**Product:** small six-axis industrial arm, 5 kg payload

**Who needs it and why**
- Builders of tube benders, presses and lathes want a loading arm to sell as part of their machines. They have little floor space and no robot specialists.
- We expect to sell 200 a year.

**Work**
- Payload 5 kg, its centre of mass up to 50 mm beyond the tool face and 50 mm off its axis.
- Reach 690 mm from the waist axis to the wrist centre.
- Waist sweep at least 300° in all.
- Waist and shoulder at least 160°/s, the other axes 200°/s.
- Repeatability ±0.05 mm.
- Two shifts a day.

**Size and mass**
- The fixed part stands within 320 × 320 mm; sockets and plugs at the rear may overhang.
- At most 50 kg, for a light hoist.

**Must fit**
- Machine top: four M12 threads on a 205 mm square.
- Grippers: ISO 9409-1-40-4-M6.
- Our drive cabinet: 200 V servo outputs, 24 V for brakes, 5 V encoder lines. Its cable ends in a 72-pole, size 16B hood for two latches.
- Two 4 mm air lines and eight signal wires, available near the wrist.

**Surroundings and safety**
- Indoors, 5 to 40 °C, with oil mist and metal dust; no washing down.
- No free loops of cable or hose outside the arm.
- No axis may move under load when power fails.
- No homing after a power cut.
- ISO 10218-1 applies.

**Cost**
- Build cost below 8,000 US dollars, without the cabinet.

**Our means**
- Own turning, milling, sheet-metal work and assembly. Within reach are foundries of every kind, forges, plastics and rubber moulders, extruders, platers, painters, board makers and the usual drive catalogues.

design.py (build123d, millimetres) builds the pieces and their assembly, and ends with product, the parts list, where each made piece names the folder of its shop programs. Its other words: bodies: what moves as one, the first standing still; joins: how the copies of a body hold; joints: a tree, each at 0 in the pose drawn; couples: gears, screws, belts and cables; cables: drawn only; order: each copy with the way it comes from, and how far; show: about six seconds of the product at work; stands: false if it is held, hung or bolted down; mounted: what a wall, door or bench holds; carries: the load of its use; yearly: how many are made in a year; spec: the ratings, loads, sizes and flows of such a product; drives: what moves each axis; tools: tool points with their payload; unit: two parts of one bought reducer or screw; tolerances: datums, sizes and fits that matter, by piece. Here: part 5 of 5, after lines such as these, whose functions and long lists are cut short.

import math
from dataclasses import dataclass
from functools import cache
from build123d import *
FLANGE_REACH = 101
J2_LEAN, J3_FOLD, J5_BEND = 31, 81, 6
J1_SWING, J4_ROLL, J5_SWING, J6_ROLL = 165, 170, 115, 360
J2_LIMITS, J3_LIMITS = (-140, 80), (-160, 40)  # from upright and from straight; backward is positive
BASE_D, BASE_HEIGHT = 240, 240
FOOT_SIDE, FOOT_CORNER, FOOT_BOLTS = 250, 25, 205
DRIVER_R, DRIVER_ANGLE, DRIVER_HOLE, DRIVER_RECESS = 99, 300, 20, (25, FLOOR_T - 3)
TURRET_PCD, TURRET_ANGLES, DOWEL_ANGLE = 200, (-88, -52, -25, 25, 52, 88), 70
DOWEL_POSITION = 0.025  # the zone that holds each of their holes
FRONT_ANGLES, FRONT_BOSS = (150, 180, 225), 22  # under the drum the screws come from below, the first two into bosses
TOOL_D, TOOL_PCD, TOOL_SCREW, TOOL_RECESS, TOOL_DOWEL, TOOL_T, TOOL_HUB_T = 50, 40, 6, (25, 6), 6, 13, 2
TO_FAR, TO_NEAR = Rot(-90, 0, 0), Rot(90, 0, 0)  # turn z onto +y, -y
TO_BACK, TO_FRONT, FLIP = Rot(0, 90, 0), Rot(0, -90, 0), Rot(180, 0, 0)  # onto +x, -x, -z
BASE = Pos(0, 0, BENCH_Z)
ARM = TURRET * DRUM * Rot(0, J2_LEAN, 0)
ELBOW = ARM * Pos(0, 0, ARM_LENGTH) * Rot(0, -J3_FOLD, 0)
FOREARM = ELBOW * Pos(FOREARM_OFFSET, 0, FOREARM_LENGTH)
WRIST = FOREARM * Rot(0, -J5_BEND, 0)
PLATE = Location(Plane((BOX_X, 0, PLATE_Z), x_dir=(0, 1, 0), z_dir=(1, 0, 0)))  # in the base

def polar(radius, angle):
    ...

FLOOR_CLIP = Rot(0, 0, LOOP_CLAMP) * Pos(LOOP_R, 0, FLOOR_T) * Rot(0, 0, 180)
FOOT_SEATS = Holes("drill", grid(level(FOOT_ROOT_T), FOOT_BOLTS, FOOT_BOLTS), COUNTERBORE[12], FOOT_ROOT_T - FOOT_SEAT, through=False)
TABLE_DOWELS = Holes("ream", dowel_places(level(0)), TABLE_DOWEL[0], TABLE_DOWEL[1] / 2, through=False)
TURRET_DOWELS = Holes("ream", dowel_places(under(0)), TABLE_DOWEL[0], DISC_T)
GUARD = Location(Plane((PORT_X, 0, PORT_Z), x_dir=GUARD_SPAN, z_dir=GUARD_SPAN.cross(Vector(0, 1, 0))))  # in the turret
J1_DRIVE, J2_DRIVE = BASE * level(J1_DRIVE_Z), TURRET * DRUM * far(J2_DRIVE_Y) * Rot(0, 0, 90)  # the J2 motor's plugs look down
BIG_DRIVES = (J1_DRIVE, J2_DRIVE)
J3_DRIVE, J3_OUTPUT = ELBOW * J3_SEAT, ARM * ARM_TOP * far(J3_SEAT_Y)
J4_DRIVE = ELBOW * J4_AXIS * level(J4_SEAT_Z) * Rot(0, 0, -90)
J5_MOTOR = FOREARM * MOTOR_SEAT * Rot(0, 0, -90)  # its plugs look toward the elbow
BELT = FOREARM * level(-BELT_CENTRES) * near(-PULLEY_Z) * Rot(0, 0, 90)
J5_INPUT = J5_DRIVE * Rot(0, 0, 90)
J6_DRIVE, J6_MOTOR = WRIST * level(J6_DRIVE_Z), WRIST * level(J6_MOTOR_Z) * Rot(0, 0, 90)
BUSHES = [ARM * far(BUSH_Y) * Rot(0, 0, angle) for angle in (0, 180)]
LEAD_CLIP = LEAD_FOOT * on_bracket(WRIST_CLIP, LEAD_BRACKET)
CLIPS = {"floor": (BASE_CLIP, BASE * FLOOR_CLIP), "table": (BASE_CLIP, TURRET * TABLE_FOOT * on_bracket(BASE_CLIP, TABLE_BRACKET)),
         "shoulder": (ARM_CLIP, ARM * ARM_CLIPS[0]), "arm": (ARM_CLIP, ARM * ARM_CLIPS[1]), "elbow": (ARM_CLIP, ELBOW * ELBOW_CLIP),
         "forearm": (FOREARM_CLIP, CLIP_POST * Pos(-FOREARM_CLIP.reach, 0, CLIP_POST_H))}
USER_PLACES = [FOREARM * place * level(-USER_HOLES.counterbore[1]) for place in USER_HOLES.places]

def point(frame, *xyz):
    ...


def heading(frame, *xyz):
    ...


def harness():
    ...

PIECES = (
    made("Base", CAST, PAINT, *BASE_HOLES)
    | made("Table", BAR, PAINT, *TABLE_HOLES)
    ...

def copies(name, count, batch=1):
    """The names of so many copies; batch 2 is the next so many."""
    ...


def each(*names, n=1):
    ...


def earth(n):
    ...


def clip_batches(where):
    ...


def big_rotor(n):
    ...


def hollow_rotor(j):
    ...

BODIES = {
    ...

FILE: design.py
    "wrist": [*each("Wrist body", "Neck", "J5 flexspline", "Flexspline clamp", "Clamp bearing outer ring", "50 W motor stator",
                    "50 W motor encoder", "Reducer 14 housing", "Reducer 14 bearing ring", "Neck O-ring",
                    "Lead post", "Lead bracket", "Lead bracket screw", "P-clip 8", "Clip liner 8", "Lead clip screw"),
              *copies("Flexspline screw", 6), *copies("Flexspline dowel", 2), *copies("Wrist bearing outer ring", 2),
              *copies("50 W motor screw", 2), *copies("Reducer 14 screw", 6)],
    "flange": [*each("Tool flange", "Reducer 14 output", "Flange O-ring"), *copies("Tool flange screw", 6)],
    "J1 rotor": big_rotor(1), "J2 rotor": big_rotor(2), "J3 rotor": hollow_rotor("J3"), "J4 rotor": hollow_rotor("J4"),
    "J5 rotor": each("100 W motor rotor", "Key 3", "Motor pulley", "Pulley set screw"),
    "J5 input": [*each("Input shaft", "Wrist pulley", "Pulley washer", "Pulley screw", "Spacer ring", "J5 wave generator",
                       "Clamp bearing inner ring", "Cap bearing inner ring"), "Key 3-2"],
    "J6 rotor": [*each("50 W motor rotor", "Reducer 14 wave generator", "Small end washer", "Small end screw"), "Key 3-3"],
}


def z_of(place):
    return [round(v, 6) for v in heading(place, 0, 0, 1)]


def hinge(name, carrier, moves, place, travel=None):
    return {"name": name, "type": "hinge", "on": carrier, "moves": moves, "at": list(place.position),
            "axis": z_of(place), **({"range": travel} if travel else {})}


def put(names, place, travel):
    """The copies come in along the z of place."""
    return {"put": [names] if isinstance(names, str) else names, "from": z_of(place), "travel": travel}


def group(name, first, *steps):
    return {"group": name, "steps": [{"put": [first] if isinstance(first, str) else first}, *steps]}


def big_drive_steps(n):
    front, back = BIG_DRIVES[n - 1], BIG_DRIVES[n - 1] * FLIP
    return [group(f"J{n} reducer", f"Motor adapter-{n}", put(f"Adapter O-ring-{n}", front, 25),
                  put(each("Reducer 32 housing", "Reducer 32 output", n=n), front, 15)),
            put(f"@J{n} reducer", front, 110), put(copies("Reducer 32 screw", 12, n), front, 95), put(f"Output O-ring-{n}", front, 15),
            group(f"J{n} motor", f"Motor flange-{n}", put(f"Shaft seal-{n}", front, 25),
                  put(each("750 W motor stator", "750 W motor brake", "750 W motor encoder", "750 W motor rotor", n=n), back, 50),
                  put(copies("750 W motor screw", 4, n), back, 150), put(f"Key 6-{n}", front * TO_BACK, 8), put(f"Motor O-ring-{n}", front, 35),
                  put(f"Reducer 32 wave generator-{n}", front, 40), put(f"End washer-{n}", front, 10), put(f"End screw-{n}", front, 25)),
            put(f"@J{n} motor", back, 220), put(copies("Motor flange screw", 4, n), back, 190)]


def hollow_drive_group(j, place, socket):
    back = place * FLIP
    # stator and rotor are each bonded to their own piece first, and the housing then slides over the rotor on guide rods
    return group(f"{j} drive", each(f"{j} reducer housing", f"{j} reducer output", f"{j} reducer input"), put(f"{j} rotor shaft-1", back, 15),
                 put(f"{j} set screw-1", place * TO_BACK, 10), put(f"{j} set screw-2", place * TO_FAR, 10), put(f"{j} stator housing-1", back, 95),
                 put(each(f"{j} motor stator", f"{j} motor windings", f"{j} motor rotor"), back, 80),
                 put(f"{j} end shield-1", back, 50), put(copies(f"{j} tie screw", 4), back, 65),
                 put(each(f"{j} bearing outer ring", f"{j} bearing inner ring"), back, 45), put(each(f"{j} brake", f"{j} brake disc"), back, 40),
                 put(copies(f"{j} brake screw", 3), back, 35), put(f"{j} encoder ring-1", back, 15), put(f"{j} ring screw-1", place * TO_BACK, 15),
                 *covered(f"{j} encoder-1", copies(f"{j} encoder screw", 3), back, 15), put(socket, place * TO_BACK, 10))


def round_corner(names, frame, *legs):
    """The copies come in along a path, given as the legs of their way out."""
    return {"put": names, "path": [list(heading(frame, *leg)) for leg in legs]}


def covered(cover, screws, place, travel=10):
    return [put(cover, place, travel), put(screws, place, 35)]


def clip_steps(where, travel):
    return [put(names, CLIPS[where][1], travel) for names in clip_batches(where)]


def front_screw_steps(n):
    """Washer and screw come up through the hole in the base's floor, and the waist is turned to bring their place over it."""
    track = [Vector(polar(TURRET_PCD / 2, angle)) for angle in range(FRONT_ANGLES[n - 1], DRIVER_ANGLE + 1, 15)]
    legs = [(0, 0, -80), *[tuple(b - a) for a, b in zip(track, track[1:])], (0, 0, -BASE_HEIGHT)]
    return [round_corner([name], BASE, *legs) for name in (f"Turret washer-{len(TURRET_ANGLES) + n}", f"Turret front screw-{n}")]


def port_steps(n):
    """A port cover gets its half of the bush on the bench, and slides in sideways between the guard's collars."""
    side = 3 - 2 * n
    return [group(f"port {n}", f"Port cover-{n}", put(f"Port bush-{n}", FAR, 10), put(copies("Port bush screw", 2, n), NEAR, 20),
                  put(f"Bush felt-{n}", BUSHES[n - 1] * TO_FRONT, 25)),
            round_corner([f"@port {n}"], ARM, (side * 12, 0, 0), (0, 3, 0), (side * 18, 0, 0), (0, 0, 100))]


ABOVE, BELOW, FAR, NEAR, INSIDE = Location(), FLIP, TO_FAR, TO_NEAR, PLATE * FLIP
# Every screw but the earth screws is set with thread locker. The covers, the faces of the J5 grease room and the J6 motor's flange, which
# closes that drive's grease room, get liquid sealant.
# The harness has no step of its own; simplified. It is made up on the bench with its plugs, laid in the base and the table's port, and drawn
# through the upper arm and the two tubes, the motors' plugs first and one after another: the largest for J4's 17 bore is 10 x 7. There the wrist's
# power lead goes first and its encoder lead second, each with J6's plug ahead. Signal cable, air tubes and earth wire follow with bare ends, and are
# connected in the forearm. The clips, the halves of the guard and the port covers then close round the harness.
ORDER = [
    {"put": ["Base-1"]}, put("Nameplate-1", NEAR, 5),
    *[round_corner(names, FLOOR_CLIP, (0, 0, 60), (-2, 0, 0), (0, 0, 200)) for names in clip_batches("floor")],
    put("Earth terminal-1", ABOVE, 100), put("Earth screw-1", ABOVE, 250),
    *big_drive_steps(1), *covered("Bottom cover-1", copies("Bottom cover screw", 4), BELOW),
    group("table", "Table-1", put(each("Dowel", "Diamond pin"), ABOVE, 20), *covered("Table bracket-1", copies("Table bracket screw", 2), BELOW),
          *clip_steps("table", 20)),
    put("@table", ABOVE, 60), put(copies("Output bolt", 8), ABOVE, 30), *covered(*earth(2), ABOVE),
    put("Turret-1", ABOVE, 20), *covered(copies("Turret washer", 6), copies("Turret screw", 6), ABOVE, 20),
    *front_screw_steps(1), *front_screw_steps(2), *front_screw_steps(3), put("Floor plug-1", BELOW, 20),
    *covered("Zero plate-1", copies("Zero plate screw", 2), TO_FRONT),
    group("stop dog", "Stop dog-1", put("Stop pin-2", BELOW, 20)), *covered("@stop dog", copies("Stop dog screw", 2), TO_BACK),
    put("Stop dowel-1", TO_FRONT, 15), *covered("Stop block-1", copies("Stop block screw", 2), TO_FRONT, 15),
    put("Stop pad-1", NEAR, 10), put("Stop pad-2", FAR, 10), *big_drive_steps(2),
    group("upper arm", "Upper arm-1", put(each("Stop pin", "Elbow stop pin"), NEAR, 40), put(copies("Stop buffer", 2), NEAR, 15),
          put("Arm label-1", ARM * TO_FRONT, 5)),
    put("@upper arm", FAR, 50), put(copies("Output bolt", 8, 2), FAR, 70),
    hollow_drive_group("J3", J3_DRIVE, "Motor socket-1"), hollow_drive_group("J4", J4_DRIVE, "Motor socket-2"),
    group("elbow", "Elbow housing-1", put("@J3 drive", J3_DRIVE, 140), put(copies("J3 reducer screw", 12), J3_DRIVE, 30),
          put("@J4 drive", J4_DRIVE, 140), put(copies("J4 reducer screw", 12), J4_DRIVE, 30)),
    put("@elbow", NEAR, 30), put(copies("J3 output screw", 12), FAR, 75), put("J3 cable tube-1", FAR, 215),
    put("J3 mouth ring-1", NEAR, 45), put("J3 mouth ring-2", FAR, 60),
    put("Forearm-1", FOREARM, 15), put(copies("J4 output screw", 12), FOREARM, 165),
    put("J4 cable tube-1", FOREARM, 300), put("J4 mouth ring-1", FOREARM * FLIP, 75), put("J4 mouth ring-2", FOREARM, 150),
    put("Root plug-1", FOREARM, 15), round_corner(["Plug bridge-1"], FOREARM, (0, 0, -20), (0, 90, 0)),
    put(copies("Root plug screw", 2), FOREARM, 20),
    *covered(copies("Zero tab", 2), copies("Zero tab screw", 2), ELBOW * TO_FRONT),
    put(["Signal socket-1", *copies("Air union", 2, 2)], USER_PLACES[0], 15),
    *[round_corner([f"Panel nut-{n}"], FOREARM, (-20, 0, 0), (0, 90, 0)) for n in (4, 3, 5)],
    *covered(*earth(5), FAR, 100), put("Clip post-1", FAR, 100), *clip_steps("forearm", 70),
    group("wrist body", "Wrist body-1", put(each("Wrist bearing outer ring", "Wrist bearing inner ring"), NEAR, 10),
          put(each("Wrist bearing outer ring", "Wrist bearing inner ring", n=2), FAR, 10)),
    put("@wrist body", FOREARM, 110), *covered("Gear housing-1", copies("Gear housing screw", 6), NEAR, 20),
    put("J5 flexspline-1", NEAR, 30), put("Flexspline clamp-1", NEAR, 35), put(copies("Flexspline screw", 6), FAR, 90),
    # the spring pins are driven through clamp and flexspline, with their slots along the pitch circle, against an anvil in the far cheek's bore
    put(copies("Flexspline dowel", 2), NEAR, 35), put("Lead post-1", FAR, 80),
    put("J5 circular spline-1", NEAR, 10),
    group("J5 input", "Input shaft-1", put("Key 3-2", J5_INPUT * TO_BACK, 8), put("J5 wave generator-1", FAR, 20), put("Spacer ring-1", FAR, 10),
          put(each("Clamp bearing outer ring", "Clamp bearing inner ring"), FAR, 10),
          put(each("Cap bearing outer ring", "Cap bearing inner ring"), NEAR, 15)),
    put("@J5 input", NEAR, 25), *covered("Bearing cap-1", copies("Cap screw", 8), NEAR, 20), put("Trunnion shim-1", FAR, 10),
    *covered("Trunnion-1", copies("Trunnion screw", 6), FAR, 20),
    group("J5 motor", "Motor plate-1", put(each("100 W motor stator", "100 W motor brake", "100 W motor encoder", "100 W motor rotor"), FAR, 30),
          put(copies("100 W motor screw", 2), FAR, 100),
          put("Key 3-1", J5_MOTOR * TO_BACK, 8), put("Motor pulley-1", NEAR, 20), put("Pulley set screw-1", BELT * TO_FAR, 8)),
    *covered("@J5 motor", copies("Motor plate screw", 4), NEAR, 105), put("Wrist pulley-1", NEAR, 10),
    *covered("Pulley washer-1", "Pulley screw-1", NEAR),
    {"put": ["Belt-1"], "in_place": "wound"},
    group("J6 drive", "Neck-1", put(each("50 W motor stator", "50 W motor encoder", "50 W motor rotor"), WRIST * FLIP, 45),
          put(copies("50 W motor screw", 2), WRIST * FLIP, 65), put("Key 3-3", J6_MOTOR * TO_BACK, 8),
          put("Neck O-ring-1", WRIST, 15), put(each("Reducer 14 housing", "Reducer 14 bearing ring", "Reducer 14 output",
                                                    "Reducer 14 wave generator"), WRIST, 25),
          put("Small end washer-1", WRIST, 20), put("Small end screw-1", WRIST, 25)),
    put("@J6 drive", WRIST, 70), put(copies("Reducer 14 screw", 6), WRIST, 45), put("Flange O-ring-1", WRIST, 10),
    *covered("Tool flange-1", copies("Tool flange screw", 6), WRIST),
    group("lead clip", "Lead bracket-1", *covered(each("P-clip 8", "Clip liner 8"), "Lead clip screw-1", LEAD_CLIP)),
    *covered("@lead clip", "Lead bracket screw-1", FAR, 25),
    *clip_steps("shoulder", 45), *clip_steps("arm", 45), *covered(*earth(3), FAR, 40), *covered(*earth(4), NEAR, 20),
    *[round_corner(names, ELBOW, (0, 0, -rise), (30, 20, 0), (0, 0, -80)) for names, rise in zip(clip_batches("elbow"), (4, 6, 16))],
    group("guard", "Cable guard-1", put("Guard lid-1", GUARD * FLIP, 20), put(copies("Guard lid screw", 2), GUARD, 25),
          put(copies("Guard nut", 2), GUARD * FLIP, 15)),
    put("@guard", FAR, 110), put(copies("Guard washer", 2), FAR, 100), put(copies("Guard screw", 2), FAR, 110),
    *port_steps(1), *port_steps(2), put("Arm cover-1", FAR, 10), put(copies("Arm cover screw", 8), FAR, 20),
    *covered("Shoulder cover-1", copies("Shoulder cover screw", 4), NEAR), *covered("Elbow cover-1", copies("Elbow cover screw", 4), NEAR),
    *covered("Tail cover-1", copies("Tail cover screw", 4), ELBOW * FLIP),
    *covered("Belt cover-1", copies("Side cover screw", 4), NEAR, 30), *covered("Cheek cover-1", copies("Side cover screw", 4, 2), FAR),
    group("board", "Encoder board-1", put("Cell holder-1", PLATE, 10)),
    group("connector plate", "Connector plate-1", put("Connector housing-1", PLATE, 20), put(copies("Connector screw", 4), PLATE, 35),
          put(copies("Air union", 2), PLATE, 15), put(copies("Panel nut", 2), INSIDE, 10), put(copies("Board standoff", 4), INSIDE, 10),
          *covered("@board", copies("Board screw", 4), INSIDE, 15)),
    *covered("@connector plate", copies("Connector plate screw", 6), PLATE, 35),
    put("Backup cell-1", PLATE, 30), *covered("Cell hatch-1", copies("Cell hatch screw", 2), PLATE),
    # the latches come hinged to the housing, and swing over the hood
    put(["Connector hood-1", *copies("Connector latch", 2)], PLATE, 35),
    *[{"put": [bolt], "path": [[0, 0, 35], [place.position.X, place.position.Y, 0]]}
      for bolt, place in zip(copies("Foot bolt", 4), FOOT_SEATS.places)],
]

HOLLOW_JOINS = (("motor stator", "stator housing", "glue"), ("motor rotor", "rotor shaft", "glue"), ("bearing inner ring", "rotor shaft", "press"))
# The cable tubes are centred in their drives with shims while the bond sets. The stop pins sit in a retaining compound that lets them be drawn.
JOINS = [
    ["Nameplate-1", "Base-1", "glue"], ["Arm label-1", "Upper arm-1", "glue"], *[[pad, "Stop block-1", "glue"] for pad in copies("Stop pad", 2)],
    *[[pin, "Table-1", "press"] for pin in each("Dowel", "Diamond pin")],
    *[[f"Shaft seal-{n}", f"Motor flange-{n}", "press"] for n in (1, 2)],
    ["Stop dowel-1", "Base-1", "press"], ["Floor plug-1", "Base-1", "snap"],
    *[[f"Bush felt-{n}", f"Port bush-{n}", "press"] for n in (1, 2)],
    ["Stop pin-1", "Upper arm-1", "glue"], ["Elbow stop pin-1", "Upper arm-1", "glue"], ["Stop pin-2", "Stop dog-1", "glue"],
    ["Stop buffer-1", "Stop pin-1", "press"], ["Stop buffer-2", "Elbow stop pin-1", "press"],
    *[[f"{j} mouth ring-{n}", f"{j} cable tube-1", "snap"] for j in ("J3", "J4") for n in (1, 2)],
    *[[pin, "Wrist body-1", "press"] for pin in copies("Flexspline dowel", 2)],
    ["Motor socket-1", "J3 end shield-1", "glue"], ["Motor socket-2", "J4 end shield-1", "glue"],
    ["J3 cable tube-1", "Upper arm-1", "glue"], ["J4 cable tube-1", "Forearm-1", "glue"],
    *[[f"{j} {part}-1", f"{j} {holder}-1", how] for j in ("J3", "J4") for part, holder, how in HOLLOW_JOINS],
    *[[f"Wrist bearing outer ring-{n}", "Wrist body-1", "press"] for n in (1, 2)],
    ["Cap bearing inner ring-1", "Input shaft-1", "press"], ["Clamp bearing inner ring-1", "Input shaft-1", "press"],
    ["Cell holder-1", "Encoder board-1", "solder"], ["Backup cell-1", "Cell holder-1", "snap"],
]

J2_AXIS, J3_AXIS, J5_AXIS = ARM * TO_FAR, ELBOW * TO_FAR, FOREARM * TO_FAR
product = {
    "name": "Six-axis industrial arm, 5 kg",
    "yearly": 200,
    "pieces": PIECES,
    "bodies": BODIES,
    "joins": JOINS,
    "joints": [hinge("J1", "base", "turret", J1_DRIVE, [-J1_SWING, J1_SWING]),
               hinge("J2", "turret", "upper arm", J2_AXIS, [limit - J2_LEAN for limit in J2_LIMITS]),
               hinge("J3", "upper arm", "elbow", J3_AXIS, [limit + J3_FOLD for limit in J3_LIMITS]),
               hinge("J4", "elbow", "forearm", J4_DRIVE, [-J4_ROLL, J4_ROLL]),
               hinge("J5", "forearm", "wrist", J5_AXIS, [J5_BEND - J5_SWING, J5_BEND + J5_SWING]),
               hinge("J6", "wrist", "flange", J6_DRIVE, [-J6_ROLL, J6_ROLL]),
               hinge("J1 rotor", "base", "J1 rotor", J1_DRIVE), hinge("J2 rotor", "turret", "J2 rotor", J2_AXIS),
               hinge("J3 rotor", "elbow", "J3 rotor", J3_AXIS), hinge("J4 rotor", "elbow", "J4 rotor", J4_DRIVE),
               hinge("J5 input", "forearm", "J5 input", J5_AXIS), hinge("J5 rotor", "forearm", "J5 rotor", J5_MOTOR * FLIP),
               hinge("J6 rotor", "wrist", "J6 rotor", J6_DRIVE)],
    "couples": [*[{"follows": f"J{n} rotor", "drive": f"J{n}", "ratio": -100,
                   "between": each("Reducer 32 wave generator", "Reducer 32 output", n=n), "unit": True} for n in (1, 2)],
                # J3's housing rides on the link that moves, so its rotor turns the same way as the joint
                *[{"follows": f"{j} rotor", "drive": j, "ratio": ratio, "between": each(f"{j} reducer input", f"{j} reducer output"), "unit": True}
                  for j, ratio in (("J3", 80), ("J4", -80))],
                {"follows": "J5 input", "drive": "J5", "ratio": -50, "between": each("J5 wave generator", "J5 flexspline"), "unit": True},
                {"follows": "J5 rotor", "drive": "J5 input", "between": each("Motor pulley", "Wrist pulley"), "belt": "Belt-1"},
                {"follows": "J6 rotor", "drive": "J6", "ratio": -50,
                 "between": each("Reducer 14 wave generator", "Reducer 14 output"), "unit": True}],
    # Each torque is the lower of the reducer's rating and the motor's through gearing of 75%; the speeds are those at 3000 rpm.
    # The cabinet caps J2 at its rated torque, which spares the waist's bearing.
    "drives": [*[{"joint": f"J{n}", "by": each("750 W motor stator", "750 W motor rotor", n=n), "rated": 137,
                  "peak": peak, "speed": 180, "brake": True} for n, peak in ((1, 333), (2, 137))],
               {"joint": "J3", "by": each("J3 motor stator", "J3 motor rotor"), "rated": 63, "peak": 137, "speed": 225, "brake": True},
               {"joint": "J4", "by": each("J4 motor stator", "J4 motor rotor"), "rated": 22, "peak": 43, "speed": 225, "brake": True},
               {"joint": "J5", "by": each("100 W motor stator", "100 W motor rotor"), "rated": 19, "peak": 44, "speed": 225, "brake": True},
               {"joint": "J6", "by": each("50 W motor stator", "50 W motor rotor"), "rated": 5.4, "peak": 18, "speed": 360, "brake": False}],
    "tools": [{"on": "Tool flange-1", "at": list(point(WRIST, 0, 0, FLANGE_REACH)), "payload_kg": 5}],
    # All rails come from the cabinet through the 16B connector. Its two-channel stop circuit cuts the drives and the brake rail.
    #   200 V, three phases and earth from each axis's own drive, by that axis's power cable: J1, J2 4.1 A (peak 12), J3 2.6 A (7.5), J4 1.1 A (3.2),
    #     J5 0.9 A (2.7), J6 0.6 A (1.8); each phase of J1 and J2 takes two poles of the connector; no core carries more than 5.5 A/mm2 rated;
    #     J5 and J6 share one power cable and one encoder cable as far as the forearm, where each forks to the two motors
    #   24 V, 1.6 A from the brake outputs, a pair in the power cables of J1 to J5; at J3 and J4 a lead runs on from the motor's socket to the brake
    #   5 V, 0.6 A and six serial pairs to the drives' encoder inputs, by the encoder trunk to the board, and from there by the encoder cables
    #   3.6 V, 0.3 mA from the backup cell, through a diode on the board, in the same cables: it keeps the turn counts, and a
    #     capacitor of 0.47 F holds them for a quarter of an hour while the cell is changed
    #   24 V, 1 A and eight user wires by the signal cable, and two air tubes, to the forearm's top
    #   earth: 1.5 mm2 from the connector to a screw on bare metal in the base, and on to one in each link up to the forearm; the J6 motor's earth
    #     core bonds the wrist
    #   screens: each encoder cable's has a pin of its own on the board, where they are bonded to the base through the standoffs and the plate's
    #     bare threads, and run on by the trunk's screen to the cabinet; the power cables' screens end on the connector's earth terminal
    "cables": harness(),
    "order": ORDER,
    "show": [{"move": {"J2": -76, "J3": -9, "J5": -39}, "seconds": 1.3}, {"move": {"J2": -40, "J3": 0, "J6": 90}, "seconds": 0.8},
             {"move": {"J1": 100, "J2": -60, "J3": 25, "J4": 90, "J5": 75, "J6": -180}, "seconds": 1.5},
             {"move": {"J1": -70, "J2": -70, "J3": -15, "J4": 0, "J5": -40, "J6": 180}, "seconds": 1.6},
             {"move": {"J1": 0, "J2": 0, "J3": 0, "J4": 0, "J5": 0, "J6": 0}, "seconds": 1.3}],
    "carries": [{"on": ["Tool flange-1"], "newtons": 49}],
    # the holes of the dowel and the diamond pin are reamed in one set-up in each piece
    "tolerances": {name: {"features": [{"at": list(point(place, 0, 0, -holes.depth / 2)), "d": holes.d, "size": "H7", "position": DOWEL_POSITION}
                                       for place in holes.places]} for name, holes in (("Table", TABLE_DOWELS), ("Turret", TURRET_DOWELS))},
    "stands": False,
    "mounted": ["Base-1", *copies("Foot bolt", 4)],
    "spec": {"grams": 42000, "volts": 200,
             "loads": [{"joint": "J2", "newton_metres": 137}, {"joint": "J3", "newton_metres": 63}, {"joint": "J5", "newton_metres": 19}],
             "mates": [["Tool flange-1", f"PCD {TOOL_PCD}"], ["Base-1", f"holes {FOOT_BOLTS}"]]},
}
